**Hand-over after the customer visit**

The customer makes machine controllers and sells through dealers. They want a six-axis industrial robot arm on its own free-standing, weighted stand, to sell with their cabinet for machine tending and light welding. Volume is 300 a year.

- Payload is 6 kg at 1.4 m from the first axis to the wrist centre. The load's centre of gravity lies up to 100 mm ahead of the tool face and 60 mm off its axis.
- The first axis turns through 300°. The three main axes reach 130°/s and the wrist axes 200°/s. Repeatability is ±0.1 mm.
- The wrist must pass between fixtures 170 mm apart.
- The tool face is ISO 9409-1-40-4-M6. The cabinet gives 220 V three-phase for motors of 4,150 W in all. Its floor cables end in rectangular plugs, size 16B for power and 10B for encoders.
- Dealers show it in halls where they may not drill the floor. The stand must fit 1.6 x 1.4 m and neither tip nor creep. The whole weighs at most 550 kg.
- Dealers have a 250 kg hoist for the arm and a 100 kg lift table for the pieces of the stand.
- It works in grinding dust, weld spatter and some coolant splash.
- After six months unplugged it must still know its position.
- ISO 10218-1 asks for hard stops on the main axes. A runaway on the first axis may cost a cheap spare, no more.
- A dealer's fitter must be able to change any motor with hand tools, on the stand.

They want a build cost near 7,500 euros without the cabinet. We would build it in our general machine shop. Our boring head stops short of 100 mm, we cannot cut gears, and tooling has to pay back on 300 sets a year.

**Design reasoning**

**What the load asks of each joint**

I start with the arm stretched level, because that sizes the second axis and most of the budget. I put J2 170 mm ahead of J1 and 390 mm up, the lower arm at 630 mm, and the forearm at 600 mm, raised 135 mm above the elbow axis. The wrist centre then reaches 170 + 630 + √(600² + 135²) = 1,415 mm.

My first mass estimates are 21 kg for the lower arm, 25 kg for the elbow with its drives, and 6 kg for fork and wrist. The tool face is 85 mm beyond the wrist centre, so the load sits 185 mm beyond it. J2 holds 9.81 x (21 x 0.30 + 25 x 0.65 + 6 x 1.20 + 6 x 1.43) = 376 Nm. J3 holds 9.81 x (25 x 0.02 + 6 x 0.57 + 6 x 0.80) = 86 Nm.

Repeatability decides the gearing. A planetary box with 3 arcminutes of lost motion moves the wrist 1.1 mm at 1,245 mm from J2. I take cycloidal reducers for the main axes and strain-wave units for the wrist. At 121:1, J2 needs 376 / 121 = 3.1 Nm before losses. A 750 W motor gives 2.4 Nm, so J2 gets 1.5 kW and 4.8 Nm, on a reducer rated at 412 Nm. A spring balancer would relieve it, but adds cost and moving parts. I leave it out, and J2 holds at 91% of its rating.

J1 takes the same motor and reducer, so that two axes share one set of spares. J3 gets 750 W on a 167 Nm reducer. With 200 W for J4 and 100 W each for J5 and J6, the sum is 4,150 W, exactly what the cabinet feeds.

**Six drives in a slim arm**

The J1 to J3 motors stay outside the castings, or in open drums, where a fitter can reach them. The lower arm stands on one side of the shoulder and elbow, which leaves J2's motor free on the other. The price is twist: forearm, wrist and load hang about 140 mm out of the arm's plane, or 37 kg x 9.81 x 0.14 = 51 Nm. A closed hollow section takes that far better than an open one. Its waist is about 118 x 76 mm with 7 mm walls, some 70 cm³ in bending with the corners rounded. J2's peak of 1,030 Nm stresses it to 15 MPa, so stiffness governs.

That settles the materials. Base, turret and lower arm are ductile iron, more than twice as stiff as aluminium for the same section. Elbow housing, fork and wrist body are A356, since weight there loads J2 at a long lever.

J4's motor and reducer sit behind the elbow axis. A 36 x 3 mm steel tube carries the torque forward inside a fixed forearm, and only the fork turns. At the peak of 56 Nm the tube sees 12 MPa. The reducer is hollow, so the wrist leads pass through it and twist half a turn each way.

The 170 mm gap sizes the wrist. A 60-frame motor is 120 mm long without its shaft; laid across the fork under two 25.5 mm covers and gaskets it makes 171 mm. The 40-frame motors are 95 mm long. They lie one above the other in a fork 96 mm wide, and the wrist comes to 147 mm. J5 holds 6 x 9.81 x 0.194 = 11.4 Nm plus the wrist's own weight, against 18 Nm. J4 can meet the same load sideways, against 25 Nm, and J6 holds 3.5 Nm against 7.

J6's motor could sit in line behind its reducer, in the tilting part. Its leads would then have to cross J5 and flex through 240° in the open gap of the fork, among dust and spatter. So J6 runs by belt, a cross shaft on J5's axis and mitre gears. Tilting J5 therefore also turns J6, and the controller must take that out.

**Seven cables past a turning column**

J1's motor sits on its axis, so nothing can pass through the middle. Seven cables lie in two 25.8 mm conduits, which roll between base and turret in bends of 80 mm radius, three conduit diameters, and 68 mm at their ends. An acetal guide and shelf keep the upper strands in place. Three trunks go on along the lower arm in a 34 mm conduit and loop round the elbow.

The base ends in the 16B and 10B sockets. Each cable has a service loop behind them, so the socket plate can be wired outside its box. Multi-turn encoders keep their counts from one lithium cell in the base, changed through a small hatch.

**Standing free, and hitting the stop**

A frame bolted down is ruled out, so the stand is solid steel plate: four feet 400 x 400 x 50, four links and a 700 x 700 x 20 top, 349 kg in all. It covers 1.4 x 1.2 m. At its peak J2 gives 1,030 Nm, and the arm pushes with about 1,030 / 0.9 = 1.1 kN at 0.49 m height, about 1,590 Nm together. Driven down from 60° forward, it kicks back harder, less its weight: 1,030 + 1,510 x 0.91 - 570 x 0.77 = 1,970 Nm about the rear edge. Stand, base and turret resist with (349 + 130 - 52) x 9.81 x 0.6 = 2,510 Nm.

A J1 runaway at 149°/s brings about 190 J to the stop once its drive is cut. A rigid stop would pass the shock to the castings. I make the block a mild-steel post with a 24 mm neck, which bends at about 24³ / 6 x 350 MPa / 60 mm = 13 kN and takes the energy in 15 mm. At the motor's top speed of 5,000 rpm it would be 530 J, so the cabinet must cut the drive above 3,000 rpm, which the customer has yet to confirm. The turret's pin must outlast it: at 20 kN on its tip, 20,000 x 22 / 785 = 560 MPa, so it is quenched and tempered 42CrMo4. J2 and J3 meet polyurethane buffers.

**Three hundred sets a year**

Die-casting tools would not pay back, so the large bodies are cored sand castings with 1.5° of draft on most walls and 2.5 mm of stock on machined faces. Caps and thin plates are laser-cut, the stand's thick ones plasma-cut. Shafts, rings and flanges are turned.

The cycloidal reducers ask for pilots from 100 to 160 mm, beyond our boring head. We finish those with an end mill. The large cases then have 0.06 mm of play, and one diamond pin clocks each. The outputs' pilots are 0.08 mm over size, twice what H7 allows, so the maker must still agree to them. J4's large belt pulley has round grooves, which we can drill instead of hobbing.

**Order of work**

The stand goes together first, on its rubber pads. Turret and reducers are built aside, set on the base and screwed from below, and the base is then bolted to the stand. Then come the two large motors with their input gears, the lower arm, the elbow with J3 and J4, the fork and the wrist. Cables are threaded from the motors toward the base, and the covers close last. Pairs of 3 mm reamed holes across each joint line up at zero.

**Against the brief**

- Reach: met, 1,415 mm.
- Payload: to be tested. On estimated masses J2 holds it at full stretch with only 9% in hand, so the links must be weighed and the reducer's life worked out at J2's real speeds. J1's main bearing is still unchecked.
- First axis: met, 336°.
- Speeds: met at rated motor speed, with 149°/s on the main axes and 240, 225 and 360°/s at the wrist.
- Repeatability: to be tested. A cycloidal reducer's usual 1 arcminute of lost motion is 0.4 mm at 1,415 mm from J1, so points must be approached from one side, or a tighter reducer found.
- Wrist gap: met, 147 mm.
- Tool face, plugs, 220 V and 4,150 W: met.
- Footprint: met, 1.4 x 1.2 m.
- Tipping: met at the drives' peak torque, by the sum above. A runaway into J2's buffers can push harder and is to be tested.
- Creep: to be tested. J1's peak torque needs a floor friction of 1,030 / (481 x 9.81 x 0.64) = 0.34, and J2's push from upright can add 1,100 / (481 x 9.81) = 0.23. On a slick floor their acceleration must come down. Coolant can make any floor slick, so each foot has a 3 mm rubber pad glued under it, still to be tested for grip and give.
- Mass: met, 481 kg with the arm at 130 kg. My link estimates add up to 150 kg, which still fits both the limit and the hoist. The heaviest stand piece is 77 kg.
- Dust, spatter and splash: missed until the cable drum is sealed, then to be tested. The cycloidal reducers have lip seals and the wrist covers gaskets. The motors' protection class and the J5 and J6 reducers' seals must be settled with their makers. Metal on metal would let dust and splash in at the hub caps and at the lid of the turret's cable box, so these close on 2 mm rubber gaskets. The drum still needs a lip seal round the turret and rubber strips where its shells meet the base plate and the connector box. The box's drafted wall leaves the shells a gap that widens from 1 to 5 mm, and their front seam is open by 0.5 mm, so the strips' sections and the lip's bite are still to be worked out.
- Six months unplugged: to be tested. An AA lithium cell of about 2,400 mAh lasts 4,380 hours at 0.55 mA. The encoders may draw up to 1 mA, so I need their exact figure or a larger cell.
- Hard stops: missed on J2, whose arm strikes the stand before its forward buffer; the others are to be tested. In a J1 runaway the free stand will also skid, and the fence must stand clear of the distance tested.
- Motor change: missed on J2 and J3 for want of a prop; the others are to be tested. Each motor comes out with hex keys and a spanner, but the brakes are in the motors, so the arm must be propped first. Two adjustable struts, bolted across J2 and J3, must do that; their bolting points and strength are still to be worked out. For a wrist motor the tool comes off first.
- Cost: not costed. Catalogue drives, the shared J1 and J2 set, sand castings, plain plate and no balancer serve it.

Some points stay open. On this low stand the elbow would touch the floor at 130° forward and a foot of the stand at 124°, so the controller must end J2 at 121°; the joint's full 159° needs a pedestal. A runaway ignores that limit, so this stand needs a second forward buffer on the turret that stops the arm short of 124°, its place and strength still to be worked out. The controller's limit must then drop below 121°, to leave that buffer its stroke. With the wrist rolled or tilted, it can reach the shoulder drum near J3's lower end, and only a controller zone, not yet worked out, can prevent that. J4 to J6 have no hard stops. J1's main bearing carries over 500 Nm of tilt at full stretch and more in a hard stop, which I still have to check with its maker.

You won't find the second J2 buffer, the struts or the drum's seals in the model below, nor the lower J2 limit that goes with that buffer. No arm should go to a dealer before the first two are in, nor into dust without the seals.

design.py (build123d, millimetres) builds the pieces and their assembly, and ends with product, the parts list, where each made piece names the folder of its shop programs. Its other words: bodies: what moves as one, the first standing still; joins: how the copies of a body hold; joints: a tree, each at 0 in the pose drawn; couples: gears, screws, belts and cables; cables: drawn only; order: each copy with the way it comes from, and how far; show: about six seconds of the product at work; yearly: how many are made in a year; spec: the ratings, loads, sizes and flows of such a product; drives: what moves each axis; tools: tool points with their payload. Part 1 of 5:

FILE: design.py
"""Six-axis industrial arm, 6 kg payload and 1.4 m reach, on a weighted steel stand.

Each link has its own frame: X runs along the link, Y is up and Z is the arm's right-hand side.
"""
import math
from bisect import bisect
from collections import namedtuple
from functools import cache
from itertools import accumulate

from build123d import *


# ---------------------------------------------------------------- faces, hole patterns and seats


def up(z, x=0, y=0):
    return Plane((x, y, z), (1, 0, 0), (0, 0, 1))


def down(z, x=0, y=0):
    return Plane((x, y, z), (1, 0, 0), (0, 0, -1))


def ahead(x, y=0, z=0):
    return Plane((x, y, z), (0, 1, 0), (1, 0, 0))


def astern(x, y=0, z=0):
    return Plane((x, y, z), (0, 1, 0), (-1, 0, 0))


def over(y, x=0, z=0):
    return Plane((x, y, z), (1, 0, 0), (0, 1, 0))


def under(y, x=0, z=0):
    return Plane((x, y, z), (1, 0, 0), (0, -1, 0))


def polar(radius, angle):
    return radius * math.cos(math.radians(angle)), radius * math.sin(math.radians(angle))


def ring(circle, count, start=0):
    return [polar(circle / 2, start + 360 * k / count) for k in range(count)]


def grid(u, v):
    return [(-u, -v), (u, -v), (u, v), (-u, v)]


def tan(angle):
    return math.tan(math.radians(angle))


# kind: tap, ream and drill are blind unless they end in "through"; sink is flat-bottomed and cleared above its face
Holes = namedtuple("Holes", "face spots d depth kind")
Seat = namedtuple("Seat", "face d depth lead")  # a machined bore below its face, with a lead-in chamfer
Groove = namedtuple("Groove", "face d")  # in a flat face, for an O-ring of the bore d
Pocket = namedtuple("Pocket", "face half corner depth")  # milled below its face, in half sizes
CENTRE = [(0, 0)]
PITCH = {3: 0.5, 4: 0.7, 5: 0.8, 6: 1, 8: 1.25, 10: 1.5, 12: 1.75, 14: 2, 16: 1.5}  # M16 is the glands' fine thread
TAP_DRILL = {3: 2.5, 4: 3.3, 5: 4.2, 6: 5, 8: 6.8, 10: 8.5, 12: 10.2, 16: 14.5}
CLEAR = {3: 3.4, 4: 4.5, 5: 5.5, 6: 6.6, 8: 9, 10: 11, 12: 13.5, 14: 15.5}
HEAD = {3: (5.5, 2.5), 4: (7, 3), 5: (8.5, 4), 6: (10, 5), 8: (13, 6), 10: (16, 8), 12: (18, 10), 14: (21, 12)}  # ISO 4762: head, key
RUN_OUT = 3  # pitches drilled beyond a blind thread
STOCK = 2.5  # machining stock on the castings
DRAFT = 1.5
LEAD = 0.8  # lead-in chamfer of bores
FIT = 0.03  # play of a pilot, taken off the shaft
CORD, GROOVE = 2, (2.7, 1.55)  # O-rings and their grooves: 22% squeeze, 75% fill
MILLED, CASE_MILLED = 0.08, 0.03  # oversize of the pilots for the reducers' outputs and cases, where their maker asks H7: too large for the boring head, they are finished with an end mill
DIAMOND_PINS = {4: (5, 8), 6: (8, 12), 8: (10, 12)}  # by the head's diameter: the shank's, and the length of each; the piece that the head locates covers the shank and keeps it in
DIAMOND_LAND, DIAMOND_RELIEF = 0.3, 25  # the head's two lands, as a share of its diameter, and the angle of its four flats
DIAMOND_FIT, DIAMOND_SUNK = 0.01, 0.2  # the shank's interference (m6) and the lands' play (g6); the shoulder's depth under the face
SLOT_ROOM = 0.3  # the dowels of the fork and of the tool flange slide into slots, which leave them this room toward the pilot and away from it
PRESS = 0.02  # interference of the large bearings' rings
FLOAT = 0.6  # the outer ring of each second bearing slides this far each way, for the stack of sizes and for warmth


def facing(frame, spot, angle):
    """An upright face at a spot of a frame, which looks along an angle."""
    return Plane(frame.from_local_coords(spot), z_dir=frame.from_local_coords(polar(1, angle)) - frame.origin)


def radial(frame, radius, angle):
    return facing(frame, polar(radius, angle), angle)


def zero_mark(face):
    """One of the two reamed holes, one each side of a joint, that line up where its axis reads zero."""
    return Holes(face, CENTRE, 3, 4, "ream")


# ---------------------------------------------------------------- axes and pose
J2_OUT, J2_UP = 170, 390
ARM_LENGTH = 630
FOREARM_OFFSET, FOREARM_LENGTH = 135, 600
FLANGE_FACE = 85
ARM_LEAN, FOREARM_PITCH, FORK_ROLL, WRIST_TILT = 17.5, 10.8, 6, -62
J1_RANGE, J2_RANGE, J3_RANGE, J4_RANGE, J5_RANGE = 168, (-159, 97), (-85, 125), 183, 120  # J2 back from upright, J3 up from square
OVERTRAVEL = (0.5, 3)  # degrees from the ends of J3's range to their buffers; the lower one acts before the fork meets the shoulder drum

# ---------------------------------------------------------------- bought drive units
Servo = namedtuple("Servo", "frame pilot pilot_l circle screw flange stator brake cap cap_l shaft shaft_l key plug")
LARGE_MOTOR = Servo(110, 95, 5, 130, 8, 12, 122, 78, 76, 53, 19, 45, 6, 14)  # 1.5 kW
ELBOW_MOTOR = Servo(80, 70, 3, 90, 6, 10, 104, 54, 70, 38, 19, 40, 6, 12)  # 750 W
ROLL_MOTOR = Servo(60, 50, 3, 70, 5, 7, 55, 38, 54, 27, 14, 30, 5, 8)  # 200 W
WRIST_MOTOR = Servo(40, 30, 2.5, 46, 4, 5, 48, 27, 36, 20, 8, 20, 0, 0)  # 100 W
Cycloid = namedtuple("Cycloid", "flange pilot circle screw pilot_l flange_l body_l length out out_circle out_screw motor_gap o_ring dowel")
LARGE_REDUCER = Cycloid(190, 160, 175, 8, 22, 24, 48, 54, 128, 90, 14, 45, 112, 6)  # size 40E
ELBOW_REDUCER = Cycloid(145, 124, 133, 6, 18, 20, 41, 47, 100, 70, 10, 50, 88, 4)  # size 20E
CASE_SCREWS, OUTPUT_SCREWS = 16, 6
INNER_O_RING = 50  # it lies inside the bolt circle of each output, and keeps the grease from the screws' holes
DRAW_BOLT, GEAR_TIP = (6, 55), 12  # it draws the input gear onto the motor's shaft; the gear ends this far below the output face
MOTOR_WALL, MOTOR_SCREW_L = 20, 20  # the wall between motor and grease room keeps the motor's threads blind
Wave = namedtuple("Wave", "flange flange_l circle count front front_l back back_l out length out_circle out_count out_screw shaft shaft_l bore")
ROLL_REDUCER = Wave(95, 8, 84, 12, 74, 10, 74, 25.5, 68, 13, 62, 12, 3, 34, 40, 21)  # hollow unit 20
TILT_REDUCER = Wave(78, 5, 70, 8, 62, 12, 24, 6, 44, 17, 25, 8, 4, 8, 20, 0)  # flat shaft unit 17
TOOL_REDUCER = Wave(68, 5, 61, 8, 54, 17, 46, 8, 40, 23, 18, 6, 3, 8, 37, 0)  # shaft unit 14
BELT_PITCH = 3
Belt = namedtuple("Belt", "teeth width driven driver centres")
ROLL_BELT = Belt(64, 9, 45, 30, 39.1)
WRIST_BELT = Belt(82, 6, 20, 20, 93)
SHAFT_FLAT = 3.5  # from the axis, on all 8 mm shafts
MITRE_TEETH, MITRE_MODULE, MITRE_BACK, MITRE_SCREW = 20, 1.25, 23, 19.5
MITRE_SHIM, COLLAR = (8, 14, 0.5), 10.4  # the mitre gears stand on collars, one through a shim that is picked for 0.05 to 0.1 of backlash
FRONT_BEARING, CHEEK_BEARING, SHAFT_BEARING = (50, 80, 16), (50, 65, 7), (8, 16, 5)
SEAL = (50, 72, 8)
CONDUIT, CONDUIT_BORE, FITTING_FLANGE, FITTING_T, FITTING_BEND, FITTING_SPOTS = 34, 29, (22, 34), 6, 46, ring(52, 2, 90)
CLAMP_SCREWS, CLAMP_RISE, CLAMP_EAR = 27, 21, 8
LOOP_CONDUIT, LOOP_CLAMP, LOOP_RISE, LOOP_FOOT, LOOP_SCREWS = 25.8, (22, 32, 34), 17, 4, [(-5, 0), (5, 0)]  # the two NW22 conduits that roll with J1
SUNK_HEAD, SUNK_BELOW = 8.96, 0.2  # ISO 10642 M4: its head, and how far that lies below a face on which a conduit runs
# Power and encoder plugs differ in section, and a rib in each socket enters a slot, key from the middle, that only its own plug has
Plug = namedtuple("Plug", "width height length key rib")
TRUNK_PLUGS = Plug(22, 14, 24, 0, 10), Plug(24, 11, 24, 2, 6)  # power, encoder
LEAD_PLUGS = {"J3": (Plug(14, 12, 20, 0, 7), Plug(12, 7, 16, -3, 1.5)),
              **{axis: (Plug(11, 8, 16, key, 1.5), Plug(12, 7, 16, key, 1.5)) for axis, key in (("J4", -1), ("J5", 1), ("J6", 3))}}  # J5's and J6's pass the torque tube's sleeve
PLUG_DEPTH, PLUG_RIB = 7, 1
ROUND_PLUGS, ROUND_INSERT = [(22, 16), (19, 12)], 6  # spigot and insert of the large motors' power and of their encoder sockets, and the inserts' length
Buffer = namedtuple("Buffer", "d height stud")
SHOULDER_BUFFER, ELBOW_BUFFER, BUFFER_LUG = Buffer(40, 40, 23), Buffer(25, 12, 12), (36, 40)  # on M8 studs; depth and width of their lugs
DRAIN_SCREW = (8, 10)
ANGLE_PLUG = (26, 12, 62)  # rise, bend and reach of the large motors' plugs
TRUNKS = [(9, (4.5, 5.5)), (9, (4.5, -5.5)), (10, (-6.5, 0))]  # power for J3 and J4, power for J5 and J6, and their encoders; each with its place in the conduit
WRIST_LEAD, LEAD_PITCH = 4.5, 3  # the wrist motors' leads, and how far they lie off the tube's axis
ELBOW_LEADS = [(7, -5), (5, 5)]  # J3's power and encoder lead, and their places in the grommet


def motor_spots(motor):
    return ring(motor.circle, 4, 45)


def case_spots(reducer):
    return ring(reducer.circle, CASE_SCREWS, 180 / CASE_SCREWS)


def dowel_spots(reducer):
    return ring(reducer.circle + 2, 2, 360 / CASE_SCREWS)


def diamond_seat(face, spot, head):
    shank, length = DIAMOND_PINS[head]
    return Holes(face, [spot], shank, length + DIAMOND_SUNK, "ream")


def dowel_slot(face, spot, d, depth):
    """A blind slot that points to the pilot in the face's middle: the pilot centres the piece, and the slot's flanks clock it."""
    at = face.from_local_coords(spot)
    return Pocket(Plane(at, at - face.origin, face.z_dir), (d / 2 + SLOT_ROOM, (d + FIT) / 2), (d - 1) / 2, depth)


def wave_spots(reducer):
    return ring(reducer.circle, reducer.count, 180 / reducer.count)


def output_spots(reducer):
    return ring(reducer.out_circle, getattr(reducer, "out_count", OUTPUT_SCREWS))


# ---------------------------------------------------------------- stand
FOOT, FOOT_T, FOOT_AT = 400, 50, (500, 400)
LINK, LINK_T, LINK_AT, LINK_SCREWS = 150, 30, (375, 275), 50
PLATE, PLATE_T, SPARE_X = 700, 20, 225
SLAB_CORNER, SLAB_BREAK = 3, 1  # radius of the stand's corners, and the chamfer on its cut edges
FOOT_PAD_T = 3  # rubber, glued under the feet for grip
MOUNT_Z = FOOT_PAD_T + FOOT_T + LINK_T + PLATE_T
BASE_SPOTS = [(x, y) for x in (-122, 122) for y in (-120, 160)]
BASE_DOWEL_D, DOWEL_SPOTS = 8, [(-134, -90), (134, 130)]  # a round dowel and a diamond pin
LINK_ROWS = [side * (LINK_AT[1] + step) for side in (-1, 1) for step in (-LINK_SCREWS, LINK_SCREWS)]
FOOT_TAPS = Holes(up(FOOT_T), [(0, 0), *[(LINK_AT[0] + LINK_SCREWS - FOOT_AT[0], y - FOOT_AT[1]) for y in LINK_ROWS[2:]]], 12, FOOT_T, "tap through")
LINK_TAPS = Holes(up(LINK_T), [(0, 0), (-LINK_SCREWS, -LINK_SCREWS), (-LINK_SCREWS, LINK_SCREWS)], 12, LINK_T, "tap through")
LINK_HOLES = Holes(up(LINK_T), [(LINK_SCREWS, -LINK_SCREWS), (LINK_SCREWS, LINK_SCREWS)], CLEAR[12], LINK_T, "drill through")
PLATE_HOLES = Holes(up(PLATE_T), [(side * (LINK_AT[0] - LINK_SCREWS), y) for side in (-1, 1) for y in LINK_ROWS], CLEAR[12], PLATE_T, "drill through")
PLATE_TAPS = Holes(up(PLATE_T), BASE_SPOTS + [(x, y) for x in (-SPARE_X, SPARE_X) for y in LINK_ROWS], 12, PLATE_T, "tap through")
PLATE_DOWEL = Holes(up(PLATE_T), DOWEL_SPOTS[:1], BASE_DOWEL_D, 12, "ream")
PLATE_PIN = diamond_seat(up(PLATE_T), DOWEL_SPOTS[1], BASE_DOWEL_D)

# ---------------------------------------------------------------- base: z up from the mounting face, y to the rear
BASE_HALF, BASE_REAR, BASE_T, BASE_CORNER, BASE_TOP = 150, 185, 15, 18, 183
PEDESTAL_FOOT, PEDESTAL_NECK, PEDESTAL_WALL, PEDESTAL_CEILING = 92, 78, 8, 159
BOX_HALF, BOX_FRONT, BOX_REAR, BOX_WALL, BOX_DRAFT = 70, 138, 300, 7, 1.2  # connector box, deep enough for a service loop in every cable
TRENCH, BOX_RIM = (148, 190, 84), 18  # front, rear and floor of the trench across the box in which the stop block stands, and the depth of the mouth's rim
BASE_RIB, BASE_RIB_TOP = 14, 154  # it ties the box to the pedestal
WEB_WINDOW, WEB_WINDOW_AT = (17.5, 14.5), (28, 33.5)  # half sizes and place of the cables' windows, one each side of the rib
DRUM_R, DRUM_T, DRUM_LID_T, DRUM_MOUTH = 145, 2, 2, 137
DRUM_LUGS, DRUM_SCREW_Z, DRUM_LUG_TOP = (-90, 18, 35, 145, 162), 23, 32
TUNNEL = (58, BASE_T + 1, BASE_TOP - 18, 8)  # half width, floor, roof and corner of the box's mouth
THROAT = (*TUNNEL[:2], TRENCH[2] - 8, TUNNEL[3])  # the way under the trench
CHAMBER = (BOX_HALF - BOX_WALL, 10, BASE_TOP - 8, TUNNEL[3])  # the room for the service loops
PANEL_T, PANEL_LOW, PANEL_HIGH = 5, 4, 181
BOX_GASKET_FREE, BOX_GASKET_T = 2, 1.6  # as cut and as fitted
BULKHEAD_T, BULKHEAD_OVER, BULKHEAD_GRIP, BULKHEAD_SLIT = 8, 1.2, 0.6, 0.5  # a slit rubber wall that lies behind the windows and seals round the cables
BULKHEAD_Y = TRENCH[0] + BULKHEAD_T
# J1's stop block is a post of mild steel that gives way. A runaway at full speed, 190 J with the rotor, bends its neck on a lever of 60 mm: 13 kN on the mean and
# 20 kN at most, over 15 mm or 5 degrees of J1. Pin and castings stay whole, and the bent post is drawn out of its seat and replaced
STOP_R, STOP_SIDE, STOP_TOP = 170, 14, 204
STOP_HEAD, STOP_NECK, STOP_FLAT = (30, 20), 24, (1.5, 12)  # side and height of its square head, its neck, and depth and length of the flat that clocks it
STOP_BOSS, STOP_SEAT = 56, Seat(up(128, STOP_SIDE, STOP_R), 28, 40, LEAD)
STOP_TAP = Holes(ahead(STOP_SIDE + STOP_BOSS / 2, STOP_R, STOP_SEAT.face.origin.Z - STOP_SEAT.depth / 2), CENTRE, 8, (STOP_BOSS - STOP_SEAT.d) / 2, "tap through")
BASE_SEAT = Seat(up(BASE_TOP), LARGE_REDUCER.out + MILLED, 4, LEAD)
BASE_GROOVES = [Groove(up(BASE_TOP - BASE_SEAT.depth), d) for d in (LARGE_REDUCER.o_ring, INNER_O_RING)]
DRAIN_WELL = Holes(BASE_GROOVES[0].face, CENTRE, 10, 14, "drill")  # J1's old grease leaves below the reducer and out to the front
DRAIN_WAY = Holes(radial(up(PEDESTAL_CEILING + 10), PEDESTAL_NECK + 1.5, -90), CENTRE, TAP_DRILL[DRAIN_SCREW[0]], PEDESTAL_NECK, "drill")
DRAIN_TAP = DRAIN_WAY._replace(d=DRAIN_SCREW[0], depth=DRAIN_SCREW[1] + 2, kind="tap")
BASE_OUTPUT_HOLES = Holes(down(PEDESTAL_CEILING), output_spots(LARGE_REDUCER), CLEAR[14], BASE_TOP - BASE_SEAT.depth - PEDESTAL_CEILING, "drill through")
BASE_OUTPUT_SINKS = Holes(down(PEDESTAL_CEILING - STOCK), output_spots(LARGE_REDUCER), 24, STOCK, "sink")
BASE_SINKS = Holes(up(BASE_T), BASE_SPOTS, 20, 4, "sink")
BASE_HOLES = Holes(up(BASE_T - BASE_SINKS.depth), BASE_SPOTS, CLEAR[12], BASE_T - BASE_SINKS.depth, "drill through")
BASE_DOWELS = Holes(up(BASE_T), DOWEL_SPOTS, BASE_DOWEL_D, BASE_T, "ream through")
LOOP_R, LOOP_TURN, LOOP_CLAMP_AT = 115, 132, (113, 26)  # radius of the J1 loops' strands, degrees from the rear to their bends, and radius and degrees of their clamps
LOOP_TRACK = (LOOP_R - 15, LOOP_R + 15)  # the strands run between these radii, below within the base's kerb and above in the turret's guide
KERB_T, KERB_TOP, KERB_GAP = 8, 30, 36  # it leaves so many degrees open each side of the rear
LOW_CLAMPS = [Plane(Rot(0, 0, -side * LOOP_CLAMP_AT[1]) * Pos(0, LOOP_CLAMP_AT[0], BASE_T)) for side in (1, -1)]
LOW_CLAMP_TAPS = [Holes(face, LOOP_SCREWS, 4, BASE_T, "tap through") for face in LOW_CLAMPS]
SHELF, SHELF_T, SHELF_SPAN, SHELF_RAMP = (86, 124), 8, 55, (30, 5)  # it carries an upper strand across the rear: radii, thickness, degrees each way, and angle and depth of its ends' ramps
SHELF_TAPS = Holes(up(BASE_RIB_TOP), [(0, SHELF[0] + 9), (0, SHELF[1] - 9)], 4, 10, "tap")
J1_MARK_SIDE = 30
BASE_MARK = zero_mark(up(BASE_TOP, -J1_MARK_SIDE, TRENCH[1] + 7))
PANEL_SPOTS = [(side * (BOX_HALF + TUNNEL[0]) / 2, z) for side in (-1, 1) for z in (26, 96, 166)]
PANEL_TAPS = Holes(over(BOX_REAR), [(x, -z) for x, z in PANEL_SPOTS], 5, 12, "tap")
DRUM_TAPS = [Holes(Plane((*polar(DRUM_R, a), DRUM_SCREW_Z), z_dir=(*polar(1, a), 0)), CENTRE, 5, DRUM_R - LOOP_TRACK[1], "tap through") for a in DRUM_LUGS]
Connector = namedtuple("Connector", "height length opening screws")  # heavy rectangular bulkhead connectors
POWER_SOCKET, SIGNAL_SOCKET = Connector(36, 113, 86, 103), Connector(98, 93, 66, 83)  # sizes 16B and 10B
SOCKET_WIDTH, SOCKET_OPENING, SOCKET_SCREWS, SOCKET_LEVERS = 43, 35, 32, 56
BOARD, BOARD_T, BOARD_HEIGHT, BOARD_SCREWS, BOARD_PLUG, STANDOFF = (90, 42), 1.6, 142, (41, 17), (18, -11), 20
CELL_AT, CELL_PEGS = (-26, 7), [(2.75, 6), (49.25, -6)]  # AA holder: its plus pin, and its pegs from there
HATCH, HATCH_T, HATCH_WINDOW, HATCH_SPOTS = (114, 38), 3, (70, 24), grid(52, 11)  # the cell is changed through the hatch
HATCH_HEIGHT = BOARD_HEIGHT + CELL_AT[1]
EARTH_SPOT, EARTH_BOSS, EARTH_STACK = (-50, 67), 14, (0.8, 0.6)  # the plate's earth screw, the face for the casting's own, and tag and washer
EARTH_TAP = Holes(over(BOX_REAR - BOX_RIM - 1, 49, 25), CENTRE, 5, 10, "tap")
# Diameter, and place in the bulkhead, of the seven cables that cross J1: J2's power, J1's encoder, J1's power, J2's encoder, and the three trunks
HARNESS = [(9, 15, 27), (6, 15, 38), (9, 26, 27), (6, 26, 38), *[(d, x, z) for (d, _), (x, z) in zip(TRUNKS, ((-15, 27), (-26, 27), (-21, 38)))]]

# ---------------------------------------------------------------- turret: origin on J1 at the mounting face
J1_SEAT = BASE_TOP - BASE_SEAT.depth + LARGE_REDUCER.length
J1_MOTOR = J1_SEAT + LARGE_REDUCER.motor_gap
DISC_R, DISC_LOW, DISC_HIGH, DECK_R, PAD_R, J1_PAD_FRONT = 130, 204, 214, 104, 78, 58
J2_SEAT, SHOULDER_END = 58, 106
J2_MOTOR = J2_SEAT - LARGE_REDUCER.motor_gap
SHOULDER_R, SHOULDER_WALL, SHOULDER_MOUTH, SHOULDER_SLANT = 107, 7, -52, 6
SHOULDER_SCOOP = [(20, -64), (74, -41)]  # above the axis the rim sweeps in from the neck's side, and runs level over the top
NECK = [(62, 255), (118, 206), (146, 206), (168, 262), (214, 305), (170, 390), (62, 390)]
NECK_SIDES, NECK_WEB = (-70, 84), (4, 20)
NECK_POCKET = [(106, 230), (138, 226), (154, 268), (120, 280), (75, 324), (75, 285), (101, 275)]
LUG = [(125, 210), (192, 210), (192, 230), (125, 236)]
LUG_SIDES = (-26, 54)
RIB, RIB_SIDES = [(88, 440), (88, 500), (186, 500), (200, 470), (170, 440)], (66, 96)
RIB_TOP, EYE_X = 497, 106
JUNCTION = [(-82, 212), (-82, 325), (-165, 325), (-165, 258), (-134, 212)]  # cable box at the rear
JUNCTION_X, JUNCTION_HALF, JUNCTION_TOP, JUNCTION_FLOOR, JUNCTION_LID = -123.5, (41.5, 64), 322, 266, 6
SLOT_X, SLOT_HALF = -114, (11, 33)
GLAND_SPOTS = [(x, z) for x in (-15, 15) for z in (16, 41)]
JUNCTION_OUTLET = up(JUNCTION_HALF[1] + 2, JUNCTION_X, 292)  # the conduit leaves below the sweep of the lower arm
JUNCTION_SPOTS = grid(35.5, 58)


def drive_features(reducer, motor, seat, flange, recess):
    """Bores and threads that take a cycloidal reducer on the face seat and its motor on the face flange."""
    short = motor.pilot_l < 2 * GROOVE[1]  # a short spigot needs all its length, so its O-ring lies in the face
    return dict(recess=Seat(seat.offset(recess), reducer.flange + 4, recess, 0),
                pilot=Seat(seat, reducer.pilot + CASE_MILLED, reducer.pilot_l + 1, LEAD),
                case=Holes(seat, case_spots(reducer), reducer.screw, 2.25 * reducer.screw, "tap"),
                pin=diamond_seat(seat, dowel_spots(reducer)[0], reducer.dowel),  # the pilot centres the case, and a diamond pin clocks it
                motor_pilot=Seat(flange, motor.pilot, MOTOR_WALL + 1, 0.3 * short),
                o_ring=Groove(flange, motor.pilot + 2 * CORD) if short else Seat(flange, motor.pilot + 2 * GROOVE[0], GROOVE[1], 0),
                motor=Holes(flange, motor_spots(motor), motor.screw, MOTOR_SCREW_L - motor.flange + 2, "tap"),
                grease=Holes(flange, ring(motor.frame + 22, 2, 90), 8, MOTOR_WALL, "tap through"))


J1_DRIVE = drive_features(LARGE_REDUCER, LARGE_MOTOR, under(J1_SEAT), over(J1_MOTOR), J1_SEAT - DISC_LOW + 1)
J2_DRIVE = drive_features(LARGE_REDUCER, LARGE_MOTOR, up(J2_SEAT, J2_OUT, J2_UP), down(J2_MOTOR, J2_OUT, J2_UP), SHOULDER_END - J2_SEAT + 1)
EYE_TAP = Holes(over(RIB_TOP, EYE_X, sum(RIB_SIDES) / 2), CENTRE, 12, 23, "tap")
# The stop pin is stronger than the post that it meets: the post's 20 kN, at the pin's tip, stress it to 560 MPa.
STOP_PIN_FACE, STOP_PIN, STOP_SLEEVE = under(LUG[0][1] + 2, STOP_R, STOP_SIDE), (20, 22), 30
STOP_PIN_SINK = Holes(STOP_PIN_FACE.offset(2), CENTRE, STOP_SLEEVE + 2, 2, "sink")
STOP_PIN_SEAT = Seat(STOP_PIN_FACE, 28, 17, 0.5)
STOP_PIN_TAP = Holes(up(LUG_SIDES[1], STOP_R, LUG[0][1] + 10), CENTRE, 8, LUG_SIDES[1] - STOP_SIDE - STOP_PIN_SEAT.d / 2, "tap through")
SHOULDER_LUG = (70, 140, 160)  # foot, buffers and top of the lug that the lower arm's edges meet, forward and back
SHOULDER_BUFFER_TAPS = [Holes(facing(up(SHOULDER_LUG[1]), at, angle), CENTRE, 8, SHOULDER_BUFFER.stud + 2, "tap") for at, angle in (((63, 240), 17), ((31, 273), 83))]
HIGH_CLAMPS = [Plane(Rot(0, -side * LOOP_CLAMP_AT[1], 0) * Plane((-LOOP_CLAMP_AT[0], DISC_LOW, 0), (0, 0, 1), (0, -1, 0)).location) for side in (1, -1)]
HIGH_CLAMP_TAPS = [Holes(face, LOOP_SCREWS, 4, 10, "tap") for face in HIGH_CLAMPS]
# The loop guide hangs under the turret's disc: a trough whose outer wall reaches down through the drum lid's mouth
GUIDE_T, GUIDE_WALLS, GUIDE_NOTCH = 4, (24, 46), 35  # thickness, depth of the inner and the outer wall, and degrees left open each side of the rear
GUIDE_TAPS = Holes(under(DISC_LOW), [polar(LOOP_R, angle) for angle in (0, 65, -65, 130, -130)], 4, 10, "tap")
J2_MARK_ANGLE = 165
TURRET_MARKS = [zero_mark(astern(JUNCTION[2][0], JUNCTION[3][1] + 10, J1_MARK_SIDE).offset(-tan(DRAFT) * J1_MARK_SIDE)),
                zero_mark(radial(up(SHOULDER_END - 6, J2_OUT, J2_UP), SHOULDER_R - 2.5, J2_MARK_ANGLE))]
JUNCTION_TAPS = Holes(over(JUNCTION_TOP, JUNCTION_X), JUNCTION_SPOTS, 5, 12, "tap")
JUNCTION_HOLE = Holes(JUNCTION_OUTLET, CENTRE, CONDUIT_BORE, 16, "bore through")
JUNCTION_OUTLET_TAPS = Holes(JUNCTION_OUTLET, [(v, u) for u, v in FITTING_SPOTS], 5, 16, "tap through")

# ---------------------------------------------------------------- lower arm: origin on J2
ARM_HUBS, ARM_BOW, ARM_WAIST = (106, 75), 4200, 640  # hub radii, and the radii of the front and rear edges
ARM_INNER = [(-112, 125), (712, 79.5)]
ARM_OUTER = [(-112, 186), (325, 180), (712, 120)]
ARM_MIDDLE, ARM_CRANK, ARM_EDGE, ARM_WALL, HUB_DRAFT = 153, 4, 12, 7, 7
SHOULDER_PAD, SHOULDER_PAD_R, SHOULDER_PAD_TOP = SHOULDER_END + 2, 99, [(108, 50), (126, -58)]
J3_SEAT, ELBOW_END = 38, 70
ELBOW_PAD, ELBOW_PAD_R = ELBOW_END + 2, 70
Hub = namedtuple("Hub", "x reducer pad output floor opening cap_seat cap")
SHOULDER_HUB = Hub(0, LARGE_REDUCER, SHOULDER_PAD, J2_SEAT + LARGE_REDUCER.length, 132, 120, 184, 150)
ELBOW_HUB = Hub(ARM_LENGTH, ELBOW_REDUCER, ELBOW_PAD, J3_SEAT + ELBOW_REDUCER.length, 101, 94, 122, 120)
CAP_T, HUB_RELIEF = 3, (42, 6)  # hub caps, and the cast relief in each hub's seat
CLAMP_PADS = [(135, 0, 193), (328, -40, 186)]  # on the far side
NOSE_R, NOSE_AHEAD, NOSE, NOSE_TIP = 95, 40, (7, 11), 59  # the arm's stop nose reaches over the elbow's drum, this many degrees ahead of the arm's line
J3_MARK_ANGLE = -17
ARM_MARKS = [zero_mark(radial(up(pad + 4, x), radius + 1, angle - 90))
             for x, pad, radius, angle in ((0, SHOULDER_PAD, SHOULDER_PAD_R, J2_MARK_ANGLE), (ARM_LENGTH, ELBOW_PAD, ELBOW_PAD_R, J3_MARK_ANGLE))]


def cap_spots(hub):
    return ring(hub.cap - 13, 4, 45)


def hub_features(hub):
    r = hub.reducer
    return dict(pilot=Seat(down(hub.output - 4, hub.x), r.out + MILLED, 4, LEAD),
                o_ring=Groove(down(hub.output, hub.x), r.o_ring),
                inner_o_ring=Groove(down(hub.output, hub.x), INNER_O_RING),
                sinks=Holes(up(hub.floor + STOCK, hub.x), output_spots(r), HEAD[r.out_screw][0] + 2, STOCK, "sink"),
                holes=Holes(up(hub.floor, hub.x), output_spots(r), CLEAR[r.out_screw], hub.floor - hub.output, "drill through"),
                cap=Seat(up(hub.cap_seat + 30, hub.x), hub.cap + 2, 30, 0),
                taps=Holes(up(hub.cap_seat, hub.x), cap_spots(hub), 5, 14, "tap through"),
                # These hold the arm on the mill, and are then the grease outlets
                fixture=Holes(up(hub.floor + STOCK, hub.x), ring(22, 3), DRAIN_SCREW[0], hub.floor + STOCK - hub.output - HUB_RELIEF[1], "tap through"))


HUBS = [hub_features(SHOULDER_HUB), hub_features(ELBOW_HUB)]
ELBOW_RELIEF = Seat(down(ELBOW_PAD, ARM_LENGTH), ELBOW_REDUCER.pilot + 3, ELBOW_HUB.output - 4 - ELBOW_PAD, 0)
CLAMP_TAPS = [Holes(up(z, x, y), ring(2 * CLAMP_SCREWS, 2, 90), 6, 18, "tap through") for x, y, z in CLAMP_PADS]

# ---------------------------------------------------------------- elbow housing: origin on the forearm's axis, above J3
TUBE_END, HOUSING_REAR, HOUSING_WALL = 442, -165, 6
# along, half height, half width, fullness
FOREARM_ROWS = [(-64, 49, 70, 3.4), (-52, 56, 79, 3.5), (-30, 58, 82, 3.5), (20, 58, 81, 3.2), (70, 57, 77, 2.8), (120, 56, 68, 2.4),
                (170, 55, 58, 2.1), (220, 54, 54, 2), (320, 52, 52, 2), (TUBE_END + STOCK, 50, 50, 2)]
OCTAGON = (79, 55, 55, 32, 55)  # half width, height above and below, half side flat, half top flat
ELBOW_R, CUP_R, CUP_WALL, CUP_PAD_R, CUP_MOUTH, CUP_SLANT = 83, 76, 7, 58, -68, 10
J3_MOTOR = J3_SEAT - ELBOW_REDUCER.motor_gap
GUSSET, GUSSET_REAR, GUSSET_HALF, GUSSET_CROWN, GUSSET_BLEND = [(187, -30), (56, -180)], 15, 30, 2, 12
# The saddle that blends the drum into the forearm: height, half length, half width, fullness
SADDLE_X, SADDLE_ROWS = 12, [(-112, 66, 60, 2.3), (-90, 68, 66, 2.3), (-70, 68, 67, 2.3), (-56, 74, 66, 2.3), (-47, 90, 70, 2.3), (-36, 108, 74, 2.3), (-24, 108, 75, 2.3)]
WEDGE_HALF, WEDGE_TIP, WEDGE_JOINT = 55, -308, -136
WEDGE = [(HOUSING_REAR - STOCK, -40), (HOUSING_REAR - STOCK, WEDGE_JOINT), (-34, -201), (40, -120), (54, -40)]
TOP_BOSSES = [(388, 0, 62), (150, 0, 63), (-128, 38, 66)]  # along, to the left, top
TOP_BOSS_D = 34
J4_SEAT, J4_WALL = -104, 14
WINDOW_Z, WINDOW = -61, (44, 22)  # cable way past the reducer
LEAD_WAY, LEAD_WAY_SIZE = ahead(-70, 10 - FOREARM_OFFSET, J3_MOTOR - 20), (28, 24)  # from the wedge into the J3 motor's cup
OUTLET_X, OUTLET_FACE = -8, 86  # the conduit's pad on the far side
POST_SPOTS, POST_AF = grid(36, 50), 10
J3_DRIVE = drive_features(ELBOW_REDUCER, ELBOW_MOTOR, up(J3_SEAT, 0, -FOREARM_OFFSET), down(J3_MOTOR, 0, -FOREARM_OFFSET), ELBOW_END - J3_SEAT + 1)
J4_RECESS = Seat(astern(HOUSING_REAR), ROLL_REDUCER.flange + 2, J4_SEAT - HOUSING_REAR, 0)
J4_PILOT = Seat(astern(J4_SEAT), ROLL_REDUCER.front, J4_WALL + 1, LEAD)
J4_TAPS = Holes(astern(J4_SEAT), wave_spots(ROLL_REDUCER), 3, 9, "tap")
POST_TAPS = Holes(astern(HOUSING_REAR), POST_SPOTS, 6, 13, "tap")
ROLL_PLATE_TAPS = Holes(astern(HOUSING_REAR), grid(41, 35), 5, 12, "tap")
ELBOW_LUGS, NOSE_TOUCH = (70, 82), 14  # buffers and top of the lugs that the arm's nose meets, and its half width there
ELBOW_BUFFER_TAPS = [Holes(facing(up(ELBOW_LUGS[0], 0, -FOREARM_OFFSET).rotated((0, 0, NOSE_AHEAD - 90 - end + side * beyond)), (NOSE_R + 1, side * (NOSE_TOUCH + ELBOW_BUFFER.height)), -90 * side),
                           CENTRE, 8, ELBOW_BUFFER.stud + 2, "tap") for end, beyond, side in zip(J3_RANGE, OVERTRAVEL, (1, -1))]
HOUSING_MARKS = [zero_mark(radial(up(ELBOW_END - 6, 0, -FOREARM_OFFSET), ELBOW_R - 1.5, J3_MARK_ANGLE)), zero_mark(under(-50.5, TUBE_END - 18))]
RING_R, RING_L, RING_SPIGOT, RING_SPOTS = 49, 13, 5.4, ring(89, 6)
BEARING_SEAT = Seat(ahead(TUBE_END), FRONT_BEARING[1], RING_SPIGOT + FRONT_BEARING[2] + 2 * FLOAT, LEAD)
RING_TAPS = Holes(ahead(TUBE_END), RING_SPOTS, 3, 9, "tap")
BOSS_TAPS = [Holes(over(top, x, -left), CENTRE, 6, 8, "tap") for x, left, top in TOP_BOSSES]
MARK_TAPS = [Holes(Plane((421, y, -z), z_dir=(0, y, -z)), CENTRE, 4, 4, "tap") for z, y in (polar(50, 16), polar(50, -16))]
OUTLET_HOLE = Holes(up(OUTLET_FACE, OUTLET_X), CENTRE, CONDUIT_BORE, 18, "bore through")
OUTLET_TAPS = Holes(up(OUTLET_FACE, OUTLET_X), FITTING_SPOTS, 5, 18, "tap through")

# ---------------------------------------------------------------- rear cover and J4 drive, in the housing's frame
GASKET_T, COVER_END, COVER_WALL, COVER_EDGE = 2.5, -365, 4, 12
COVER_FACE = HOUSING_REAR - GASKET_T
CHIN_FACE, CHIN_TOP = HOUSING_REAR - 0.5, -58
COVER_TAIL = (75, 47, 51, 29, 53.5)
COVER_TAIL_ROOM = (72, *COVER_TAIL[1:3], 31.5, COVER_TAIL[4])  # behind the motor the side walls thicken toward the risers
COVER_THIN = -290
POST_END = COVER_END + 10
COVER_SINKS = Holes(astern(COVER_END), POST_SPOTS, 10, 5, "sink")
COVER_HOLES = Holes(astern(COVER_END + COVER_SINKS.depth), POST_SPOTS, CLEAR[5], POST_END - COVER_END - COVER_SINKS.depth, "drill through")
COVER_SPOTFACES = Holes(ahead(POST_END + STOCK), POST_SPOTS, 14, STOCK, "sink")
ROLL_PLATE_T, ROLL_PLATE = 6, (72, 47, 47, 30, 55)
ROLL_MOTOR_FACE = HOUSING_REAR - ROLL_PLATE_T
ROLL_BELT_X, ROLL_PULLEY_L, ROLL_PULLEY_RECESS, ROLL_PULLEY_SPOTS = -146, 14, 5, ring(27.5, 6)
J4_OUTPUT = J4_SEAT + ROLL_REDUCER.length
TUBE_D, TUBE_WALL, TUBE_FROM, TUBE_TO, NOSE_END, NOSE_BORE, NOSE_CIRCLE = 36, 3, -68, 404, 461, 22, 36  # torque tube
NOSE_SPOTS = ring(NOSE_CIRCLE, 6)
TUBE_FLANGE_T, SLEEVE_TUBE, SLEEVE_D, SLEEVE_WALL, SLEEVE_FROM = 10, 20, 19, 1, -161
BLOCK, BLOCK_Z, BLOCK_SPOTS, BLOCK_STANDOFF = (58, 36, 20), -51, [(-24.5, 0), (24.5, 0)], 35  # plug block
BLOCK_ROWS = (-8, 8)  # its power and its encoder chamber
BLOCK_FRONT, BLOCK_REAR = {"Trunk": 8, "J3": -13}, {"J4": 0, "J5": -14, "J6": 14}  # where each pair of sockets lies along it

# ---------------------------------------------------------------- fork and wrist: origin at the wrist centre
CHEEK_R, CHEEK_REAR, CHEEK_FACE, CHEEK_INNER, CHEEK_CORNER = 52, -84, 48, 36, 32
FORK_REAR, FORK_NECK_R, FORK_WALL = TUBE_END + RING_L + 1.5 - FOREARM_LENGTH, 47, -127
GAP = [(-78, 54), (-65, 38), (-65, -38), (-78, -54)]
WRIST_MOTOR_Y = 20.25  # the motors lie one above the other
WRIST_MOTOR_X = -math.sqrt(WRIST_BELT.centres**2 - WRIST_MOTOR_Y**2)
MOTOR_POCKETS = [Pocket(face(z, WRIST_MOTOR_X - 0.5), (22.5, 42), 7, CHEEK_FACE + 1) for face, z in ((up, CHEEK_FACE), (down, -CHEEK_FACE))]
NOTCH_X, NOTCH_Y = -113, -22  # each motor's leads come up beside its encoder to a socket under that cover
LEAD_NOTCHES = [Pocket(face(z, NOTCH_X, NOTCH_Y * z / CHEEK_FACE), (8, 6.5), 5, 26) for face, z in ((up, CHEEK_FACE), (down, -CHEEK_FACE))]
WRIST_SOCKET, WRIST_SOCKET_AT, WRIST_SOCKET_SCREWS = (20, 27, 19.5), (-52, -21), [(5, -7), (5, 7)]
WRIST_SOCKET_PLUGS = [(side * 6.5, z) for z in (5, 14.5) for side in (1, -1)]  # the motor's power and encoder plug, then the harness's
WRIST_AXES = ("J5", "J6")  # whose socket stands on the right cheek, and on the left
WRIST_GASKET_T, WRIST_COVER_H, WRIST_COVER_FLAT, WRIST_COVER_WALL, WRIST_COVER_SEAT = 0.5, 25, 39, 4, 9
COVER_CIRCLE = 46
WRIST_COVER_SPOTS = [(COVER_CIRCLE, 0), (0, COVER_CIRCLE), (CHEEK_REAR, COVER_CIRCLE), (CHEEK_REAR - COVER_CIRCLE, 0), (CHEEK_REAR, -COVER_CIRCLE), (0, -COVER_CIRCLE)]
WRIST_PLATE_T, WRIST_PLATE_SPOTS = 5, [(-55, 9), (-55, 31), (-118.5, 11)]
WRIST_PLATE = [(-47, -3), (-47, 42), (-75, 42), (-78, 39), (-106, 39), (-125, 19), (-125, 7), (-118, -3)]
CHEEKS = [up(CHEEK_FACE), down(-CHEEK_FACE)]  # J6 belt on the right, J5 belt on the left
CHEEK_COVER_TAPS = [Holes(face, WRIST_COVER_SPOTS, 4, 8, "tap") for face in CHEEKS]
CHEEK_PLATE_TAPS = [Holes(face, WRIST_PLATE_SPOTS, 4, CHEEK_FACE - CHEEK_INNER, "tap through") for face in CHEEKS]
CHEEK_SOCKET_TAPS = [Holes(face, [(WRIST_SOCKET_AT[0] + u, WRIST_SOCKET_AT[1] + v) for u, v in WRIST_SOCKET_SCREWS], 3, 7, "tap") for face in CHEEKS]
CHEEK_BEARING_SEAT = Seat(CHEEKS[0], CHEEK_BEARING[1] + FIT / 2, 10 + FLOAT, LEAD)  # G6: the tilt reducer's bearing locates the wrist, and this one floats
CHEEK_SHOULDER = Seat(CHEEKS[0], TILT_REDUCER.front, CHEEK_FACE - CHEEK_INNER + 1, 0)  # bored in line with the reducer's pilot
J5_PILOT = Seat(CHEEKS[1], TILT_REDUCER.front, CHEEK_FACE - CHEEK_INNER + 1, LEAD)
J5_TAPS = Holes(CHEEKS[1], wave_spots(TILT_REDUCER), 3, 8, "tap")
FORK_PILOT = Seat(astern(FORK_REAR), FRONT_BEARING[0], NOSE_END - FOREARM_LENGTH - FORK_REAR, 0.5)
FORK_ACCESS = Holes(ahead(GAP[1][0]), CENTRE, 46, GAP[1][0] - FORK_WALL, "sink")
FORK_HOLES = Holes(astern(NOSE_END - FOREARM_LENGTH), NOSE_SPOTS, CLEAR[5], 12, "drill through")
FORK_SLOT = dowel_slot(FORK_HOLES.face, polar(NOSE_CIRCLE / 2, -30), 5, 6)
FORK_CABLE_HOLE = FORK_HOLES._replace(spots=CENTRE, d=NOSE_BORE)
J5_MARK_ANGLE = -45
FORK_MARKS = [zero_mark(under(-FORK_NECK_R, FORK_REAR + 7)), zero_mark(radial(up(CHEEK_INNER + 5), CHEEK_R, J5_MARK_ANGLE))]
WRIST_COVER_SINKS = Holes(up(WRIST_COVER_H), WRIST_COVER_SPOTS, 8, WRIST_COVER_H - WRIST_COVER_SEAT, "sink")
WRIST_COVER_HOLES = Holes(up(WRIST_COVER_SEAT), WRIST_COVER_SPOTS, CLEAR[4], WRIST_COVER_SEAT, "drill through")
BARREL_R, BARREL_HALF, WRIST_NECK_R, WRIST_NECK, WRIST_FLOOR = 37, 34, 35, 42, -23
TRUNNION_PILOT, TRUNNION_SPOTS, TRUNNION_END = 35, ring(42.5, 4, 45), 50
WRIST_BORE = Seat(up(BARREL_HALF), TRUNNION_PILOT, BARREL_HALF - WRIST_FLOOR, 0.5)
WRIST_TRUNNION_TAPS = Holes(up(BARREL_HALF), TRUNNION_SPOTS, 3, 10.5, "tap")
WRIST_RECESS = Seat(down(-BARREL_HALF), TILT_REDUCER.out, BARREL_HALF - CHEEK_FACE + TILT_REDUCER.length, 0.5)
WRIST_OUTPUT_HOLES = Holes(down(WRIST_RECESS.depth - BARREL_HALF), output_spots(TILT_REDUCER), CLEAR[4], 8, "drill through")
WRIST_PILOT = Seat(ahead(WRIST_NECK), TOOL_REDUCER.back, TOOL_REDUCER.back_l + 0.5, 0.5)
WRIST_THROAT = Holes(ahead(WRIST_NECK), CENTRE, 30, WRIST_NECK - 5, "bore through")
WRIST_TAPS = Holes(ahead(WRIST_NECK), wave_spots(TOOL_REDUCER), 3, 8.5, "tap")
WRIST_GREASE_TAP = Holes(radial(up(8), BARREL_R, -90), CENTRE, DRAIN_SCREW[0], BARREL_R - TRUNNION_PILOT / 2, "tap through")  # for the mitre gears
WRIST_MARKS = [zero_mark(radial(up(BARREL_HALF - 6), BARREL_R, J5_MARK_ANGLE)), zero_mark(under(-WRIST_NECK_R, WRIST_NECK - 4))]
PULLEY_FROM, PULLEY_HUB, PULLEY_RIM = 54, 5.4, 0.8
SHAFT_PULLEY_FROM = PULLEY_FROM + PULLEY_HUB  # the driven pulleys have no hub and no rims, so that the belts slide on
SHAFT_FROM, SHAFT_TO = 10, 68  # J6 cross shaft
J6_OUTPUT = WRIST_NECK + TOOL_REDUCER.flange_l + TOOL_REDUCER.length
TOOL_RIM, TOOL_RECESS, TOOL_RECESS_DEPTH, TOOL_CIRCLE = 50, 25, 9.5, 40  # ISO 9409-1-40-4-M6; 6.5 of the recess lie above the screw heads
OUTPUT_DOWEL, OUTPUT_DOWEL_SPOT = (4, 10), (0, 16)  # h8: it slides into the reducer's output and into the flange's blind slot, which shuts it in; it clocks and keys the flange

# ---------------------------------------------------------------- modelling helpers


def outline(points, at=Plane.XY):
    return at * Face(Wire.make_polygon([(x, y, 0) for x, y in points]))


def rounded(points, radius, at=Plane.XY):
    face = outline(points)
    return at * face.fillet_2d(radius, face.vertices())


def sector(radii, start, end, at=Plane.XY):
    """A piece of a flat ring, counter-clockwise from the angle start to end."""
    inner, outer = (Edge.make_three_point_arc(*[polar(r, angle) for angle in (start, (start + end) / 2, end)]) for r in radii)
    return at * Face(Wire([outer, Edge.make_line(outer @ 1, inner @ 1), inner, Edge.make_line(inner @ 0, outer @ 0)]))


def spin(profile, at=Plane.XY, mode=Mode.ADD):
    """Revolves a profile of (radius, height) points about the normal of at."""
    revolve(at * Face(Wire.make_polygon([(r, 0, z) for r, z in profile])), Axis(at.origin, at.z_dir), mode=mode)


def drafted(face, low, high, draft=DRAFT, mode=Mode.ADD):
    """A prism from low to high along the face's normal that narrows both ways from the face, which lies in the parting."""
    normal = face.normal_at() if face.normal_at().Z > 0 else -face.normal_at()
    extrude(face, high, normal, taper=draft, mode=mode)
    extrude(face, -low, -normal, taper=draft, mode=mode)


def blended(a, b, radius):
    """Two bodies joined, with a fillet all round their seam."""
    whole, skins = a.solid().fuse(b.solid()).solid(), (a.shell(), b.shell())
    return whole.fillet(radius, [e for e in whole.edges() if all(skin.distance_to(e @ t) < 0.001 for skin in skins for t in (0.3, 0.7))])

def softened(face, low, high, radius):
    """A drafted prism with the edges of both end faces rounded."""
    with BuildPart() as prism:
        drafted(face, low, high)
        fillet([e for f in prism.faces().filter_by(Plane.XY) for e in f.edges()], radius)
    return prism.part


def cheek_outline(radius, at=Plane.XY):
    """Half an octagon round the wrist centre and half round CHEEK_REAR, with rounded corners; its flats stand radius off those points."""
    corners = [(x + CHEEK_REAR * (x < 0), y) for x, y in ring(2 * radius / math.cos(math.pi / 8), 8, 22.5)]
    return rounded(corners, CHEEK_CORNER + radius - CHEEK_R, at)


def octagon(sizes, wall=0):
    """Corners (height, side) of the rear box's section."""
    half, above, below, side, top = sizes
    half, above, below, side, top = half - wall, above - wall, below - wall, side - 0.4 * wall, top - 0.4 * wall
    return [(above, -top), (above, top), (side, half), (-side, half), (-below, top), (-below, -top), (-side, -half), (side, -half)]


def bore(*seats):
    for s in seats:
        r = s.d / 2
        mouth = [(r, -s.lead), (r + s.lead, 0)] if s.lead else [(r, 0)]
        spin([(0, -s.depth), (r, -s.depth), *mouth, (0, 0)], s.face, Mode.SUBTRACT)


def drill(*patterns):
    for h in patterns:
        above = 6 if h.kind == "sink" else 0.5
        past = 1 if h.kind.endswith("through") else 0
        with Locations(h.face.offset(above)), Locations(*h.spots):
            Hole(h.d / 2, h.depth + above + past)
            if h.kind == "tap":
                Hole(TAP_DRILL[h.d] / 2, h.depth + above + RUN_OUT * PITCH[h.d])
            if h.kind == "ream":
                Hole(h.d / 2 - 0.1, h.depth + above + 1)


def countersink(h):
    rim, hole = SUNK_HEAD / 2 + SUNK_BELOW, h.d / 2
    for at in h.spots:
        spin([(0, hole - rim), (hole, hole - rim), (rim, 0), (0, 0)], Plane(h.face.location * Pos(*at)), Mode.SUBTRACT)


def groove(g):
    middle, (width, depth) = (g.d + CORD) / 2, GROOVE
    spin([(middle + u, v - depth / 2) for u, v in grid(width / 2, depth / 2)], g.face, Mode.SUBTRACT)


def pocket(p):
    area = rounded(grid(*p.half), p.corner, p.face) if p.corner else outline(grid(*p.half), p.face)
    extrude(area, p.depth, -p.face.z_dir, mode=Mode.SUBTRACT)


def machine(features):
    for f in features:
        {Seat: bore, Groove: groove, Pocket: pocket, Holes: drill}[type(f)](f)


def buffer_lug(taps, heights):
    """A cast lug behind a buffer's face, drafted from its foot to its top."""
    (depth, width), (foot, middle, top) = BUFFER_LUG, heights
    area = rounded([(u - depth / 2, v) for u, v in grid(depth / 2, width / 2)], 4, Plane(taps.face.origin, taps.face.z_dir, (0, 0, 1)))
    extrude(area, top - middle, (0, 0, 1), taper=DRAFT)
    extrude(area, middle - foot, (0, 0, -1), taper=-DRAFT)


def skim(face, width, length=0, depth=8):
    """Takes the stock off above a face, over a circle or a rectangle."""
    area = outline(grid(width / 2, length / 2)) if length else Face(Wire.make_circle(width / 2))
    extrude(face * area, depth, face.z_dir, mode=Mode.SUBTRACT)


def section(x, high, wide, n):
    """An outline across X, high by wide in half sizes, that leans in from the parting by the draft. n: 2 an ellipse, 3 full."""
    edges, lean = [], tan(DRAFT) * wide
    turns = [k * math.pi / 400 for k in range(401)]
    rise = [abs(math.sin(t)) ** (2 / n) if 0 < k < 400 else 0 for k, t in enumerate(turns)]
    for side in (wide, -wide):
        fine = [Vector(x, (high - lean * r) * math.copysign(abs(math.cos(t)) ** (2 / n), math.cos(t)), side * r) for t, r in zip(turns, rise)]
        run = [0, *accumulate((b - a).length for a, b in zip(fine, fine[1:]))]
        spots = [(bisect(run, s := run[-1] * k / 12) - 1, s) for k in range(1, 12)]
        points = [fine[0], *(fine[i] + (fine[i + 1] - fine[i]) * ((s - run[i]) / (run[i + 1] - run[i])) for i, s in spots), fine[-1]]
        ways = [Vector(0, -lean, way * side).normalized() * (run[-1] / 12) for way in (1, -1)]
        edges.append(Edge.make_spline(points, ways, parameters=list(range(13)), scale=False))
    return Wire(edges)


def flowing(rows, count=26):
    """A smooth solid along X, lofted at even steps on curves that pass through the rows and never overshoot them."""
    steps = [math.hypot(b[0] - a[0], max(abs(b[1] - a[1]), abs(b[2] - a[2]))) for a, b in zip(rows, rows[1:])]
    rates = [[(v - u) / h for u, v in zip(a, b)] for a, b, h in zip(rows, rows[1:], steps)]
    slopes = [rates[0], *([2 * p * q / (p + q) if p * q > 0 else 0 for p, q in zip(a, b)] for a, b in zip(rates, rates[1:])), rates[-1]]
    sections = []
    for i in range(count):
        s, k = i * sum(steps) / (count - 1), 0
        while k < len(steps) - 1 and s > steps[k]:
            s, k = s - steps[k], k + 1
        t, h = s / steps[k], steps[k]
        sections.append(section(*[(1 + 2 * t) * (1 - t) ** 2 * a + t * (1 - t) ** 2 * h * p + t * t * (3 - 2 * t) * b + t * t * (t - 1) * h * q
                                  for a, b, p, q in zip(rows[k], rows[k + 1], slopes[k], slopes[k + 1])]))
    return Solid.make_loft(sections)


# ---------------------------------------------------------------- stand


def slab_blank(size, at=Plane.XY):
    return rounded(grid(size / 2, size / 2), SLAB_CORNER, at)


def slab(size, thickness, *patterns):
    with BuildPart() as piece:
        extrude(slab_blank(size), thickness)
        chamfer(piece.edges().filter_by(Plane.XY), SLAB_BREAK)
        drill(*patterns)
    return piece.part


def make_foot():
    return slab(FOOT, FOOT_T, FOOT_TAPS)


def make_foot_pad():
    return plate(slab_blank(FOOT - 2 * SLAB_BREAK), FOOT_PAD_T)


def make_link_plate():
    return slab(LINK, LINK_T, LINK_TAPS, LINK_HOLES)


def make_stand_plate():
    return slab(PLATE, PLATE_T, PLATE_HOLES, PLATE_TAPS, PLATE_DOWEL, PLATE_PIN)


# ---------------------------------------------------------------- base
# Each casting is its outside, with machining stock, less its rooms; the rooms run out into the core prints.


@cache
def base_outside():
    lean, (front, rear, floor) = tan(BOX_DRAFT) * BASE_TOP, TRENCH
    with BuildPart() as box:
        foot = [(-BOX_HALF - lean, BOX_FRONT - lean), (BOX_HALF + lean, BOX_FRONT - lean), (BOX_HALF + lean, BOX_REAR + lean + 2), (-BOX_HALF - lean, BOX_REAR + lean + 2)]
        extrude(outline(foot, up(-STOCK)), BASE_TOP + 2 * STOCK, taper=BOX_DRAFT)
        extrude(outline(grid(2 * BOX_HALF, (rear - front) / 2), up(floor, 0, (front + rear) / 2)), BASE_TOP - floor + 5, taper=-BOX_DRAFT, mode=Mode.SUBTRACT)
        extrude(outline(grid(STOP_BOSS / 2, (rear - front) / 2 + 4), up(STOP_SEAT.face.origin.Z, STOP_SIDE, (front + rear) / 2)), STOP_SEAT.face.origin.Z - floor + 1, (0, 0, -1), taper=-BOX_DRAFT)
    with BuildPart() as kerb:
        inner, outer, slope = LOOP_TRACK[1], LOOP_TRACK[1] + KERB_T, tan(DRAFT) * (KERB_TOP - BASE_T)
        spin([(inner, BASE_T - 1), (outer, BASE_T - 1), (outer - slope, KERB_TOP), (inner + slope, KERB_TOP)])
        gap = [(0, 0), polar(2 * outer, 90 - KERB_GAP), polar(2 * outer, 90 + KERB_GAP)]
        extrude(outline(gap, up(BASE_T - 2)), KERB_TOP, (0, 0, 1), taper=-DRAFT, mode=Mode.SUBTRACT)
    with BuildPart() as casting:
        corners = [(-BASE_HALF, -BASE_HALF), (BASE_HALF, -BASE_HALF), (BASE_HALF, BASE_REAR), (-BASE_HALF, BASE_REAR)]
        extrude(rounded(corners, BASE_CORNER, up(-STOCK)), BASE_T + STOCK, taper=DRAFT)
        spin([(0, 5), (PEDESTAL_FOOT + 5, 5), (PEDESTAL_FOOT + 5, BASE_T - 1), (PEDESTAL_FOOT + 1, BASE_T + 3), (PEDESTAL_FOOT - 1, BASE_T + 12),
              (PEDESTAL_NECK, BASE_TOP + STOCK), (0, BASE_TOP + STOCK)])
        add(box.part)
        rib = [(-BASE_RIB / 2, PEDESTAL_NECK - 4), (BASE_RIB / 2, PEDESTAL_NECK - 4), (BASE_RIB / 2, BOX_FRONT + 2), (-BASE_RIB / 2, BOX_FRONT + 2)]
        extrude(outline(rib, up(BASE_RIB_TOP)), BASE_RIB_TOP - BASE_T + 1, (0, 0, -1), taper=-BOX_DRAFT)
        add(kerb.part)
        for angle in DRUM_LUGS:  # lugs for the drum's screws
            lug = Rot(0, 0, angle) * rounded([(DRUM_R - 12, -14), (DRUM_R + STOCK, -14), (DRUM_R + STOCK, 14), (DRUM_R - 12, 14)], 3, up(BASE_T - 1))
            extrude(lug, DRUM_LUG_TOP - BASE_T + 1, taper=DRAFT)
    return casting.part


def tunnel_section(sizes, more=0):
    half, floor, roof, corner = sizes
    return rounded([(-half - more, floor - more), (half + more, floor - more), (half + more, roof + more), (-half - more, roof + more)], corner + more)


@cache
def base_rooms():
    with BuildPart() as pedestal:
        foot, neck, ceiling = PEDESTAL_FOOT - PEDESTAL_WALL, PEDESTAL_NECK - PEDESTAL_WALL, PEDESTAL_CEILING - STOCK
        spin([(0, -40), (foot - 1, -40), (foot + 1, -STOCK), (neck + 1, ceiling - 8), (neck - 7, ceiling), (0, ceiling)])
    with BuildPart() as tunnel:
        rim = BOX_REAR - BOX_RIM
        for sizes, front, rear in ((TUNNEL, rim - 1, BOX_REAR + 20), (CHAMBER, TRENCH[1] + 10, rim), (THROAT, TRENCH[0], rim - 1)):
            extrude(under(rear) * tunnel_section(sizes), rear - front, (0, -1, 0))
        for side in (1, -1):
            extrude(rounded(grid(*WEB_WINDOW), 8, under(BULKHEAD_Y, side * WEB_WINDOW_AT[0], WEB_WINDOW_AT[1])), BULKHEAD_Y - BOX_FRONT + 10, (0, -1, 0))
        lug = [(u + 10, v + 10) for u, v in grid(EARTH_BOSS / 2 + 9, EARTH_BOSS / 2 + 9)]  # the earth screw's, in a corner of the chamber; its milled face runs out under the tag
        extrude(rounded(lug, 8, EARTH_TAP.face.offset(STOCK)), 20, (0, -1, 0), mode=Mode.SUBTRACT)
    return pedestal.part, tunnel.part
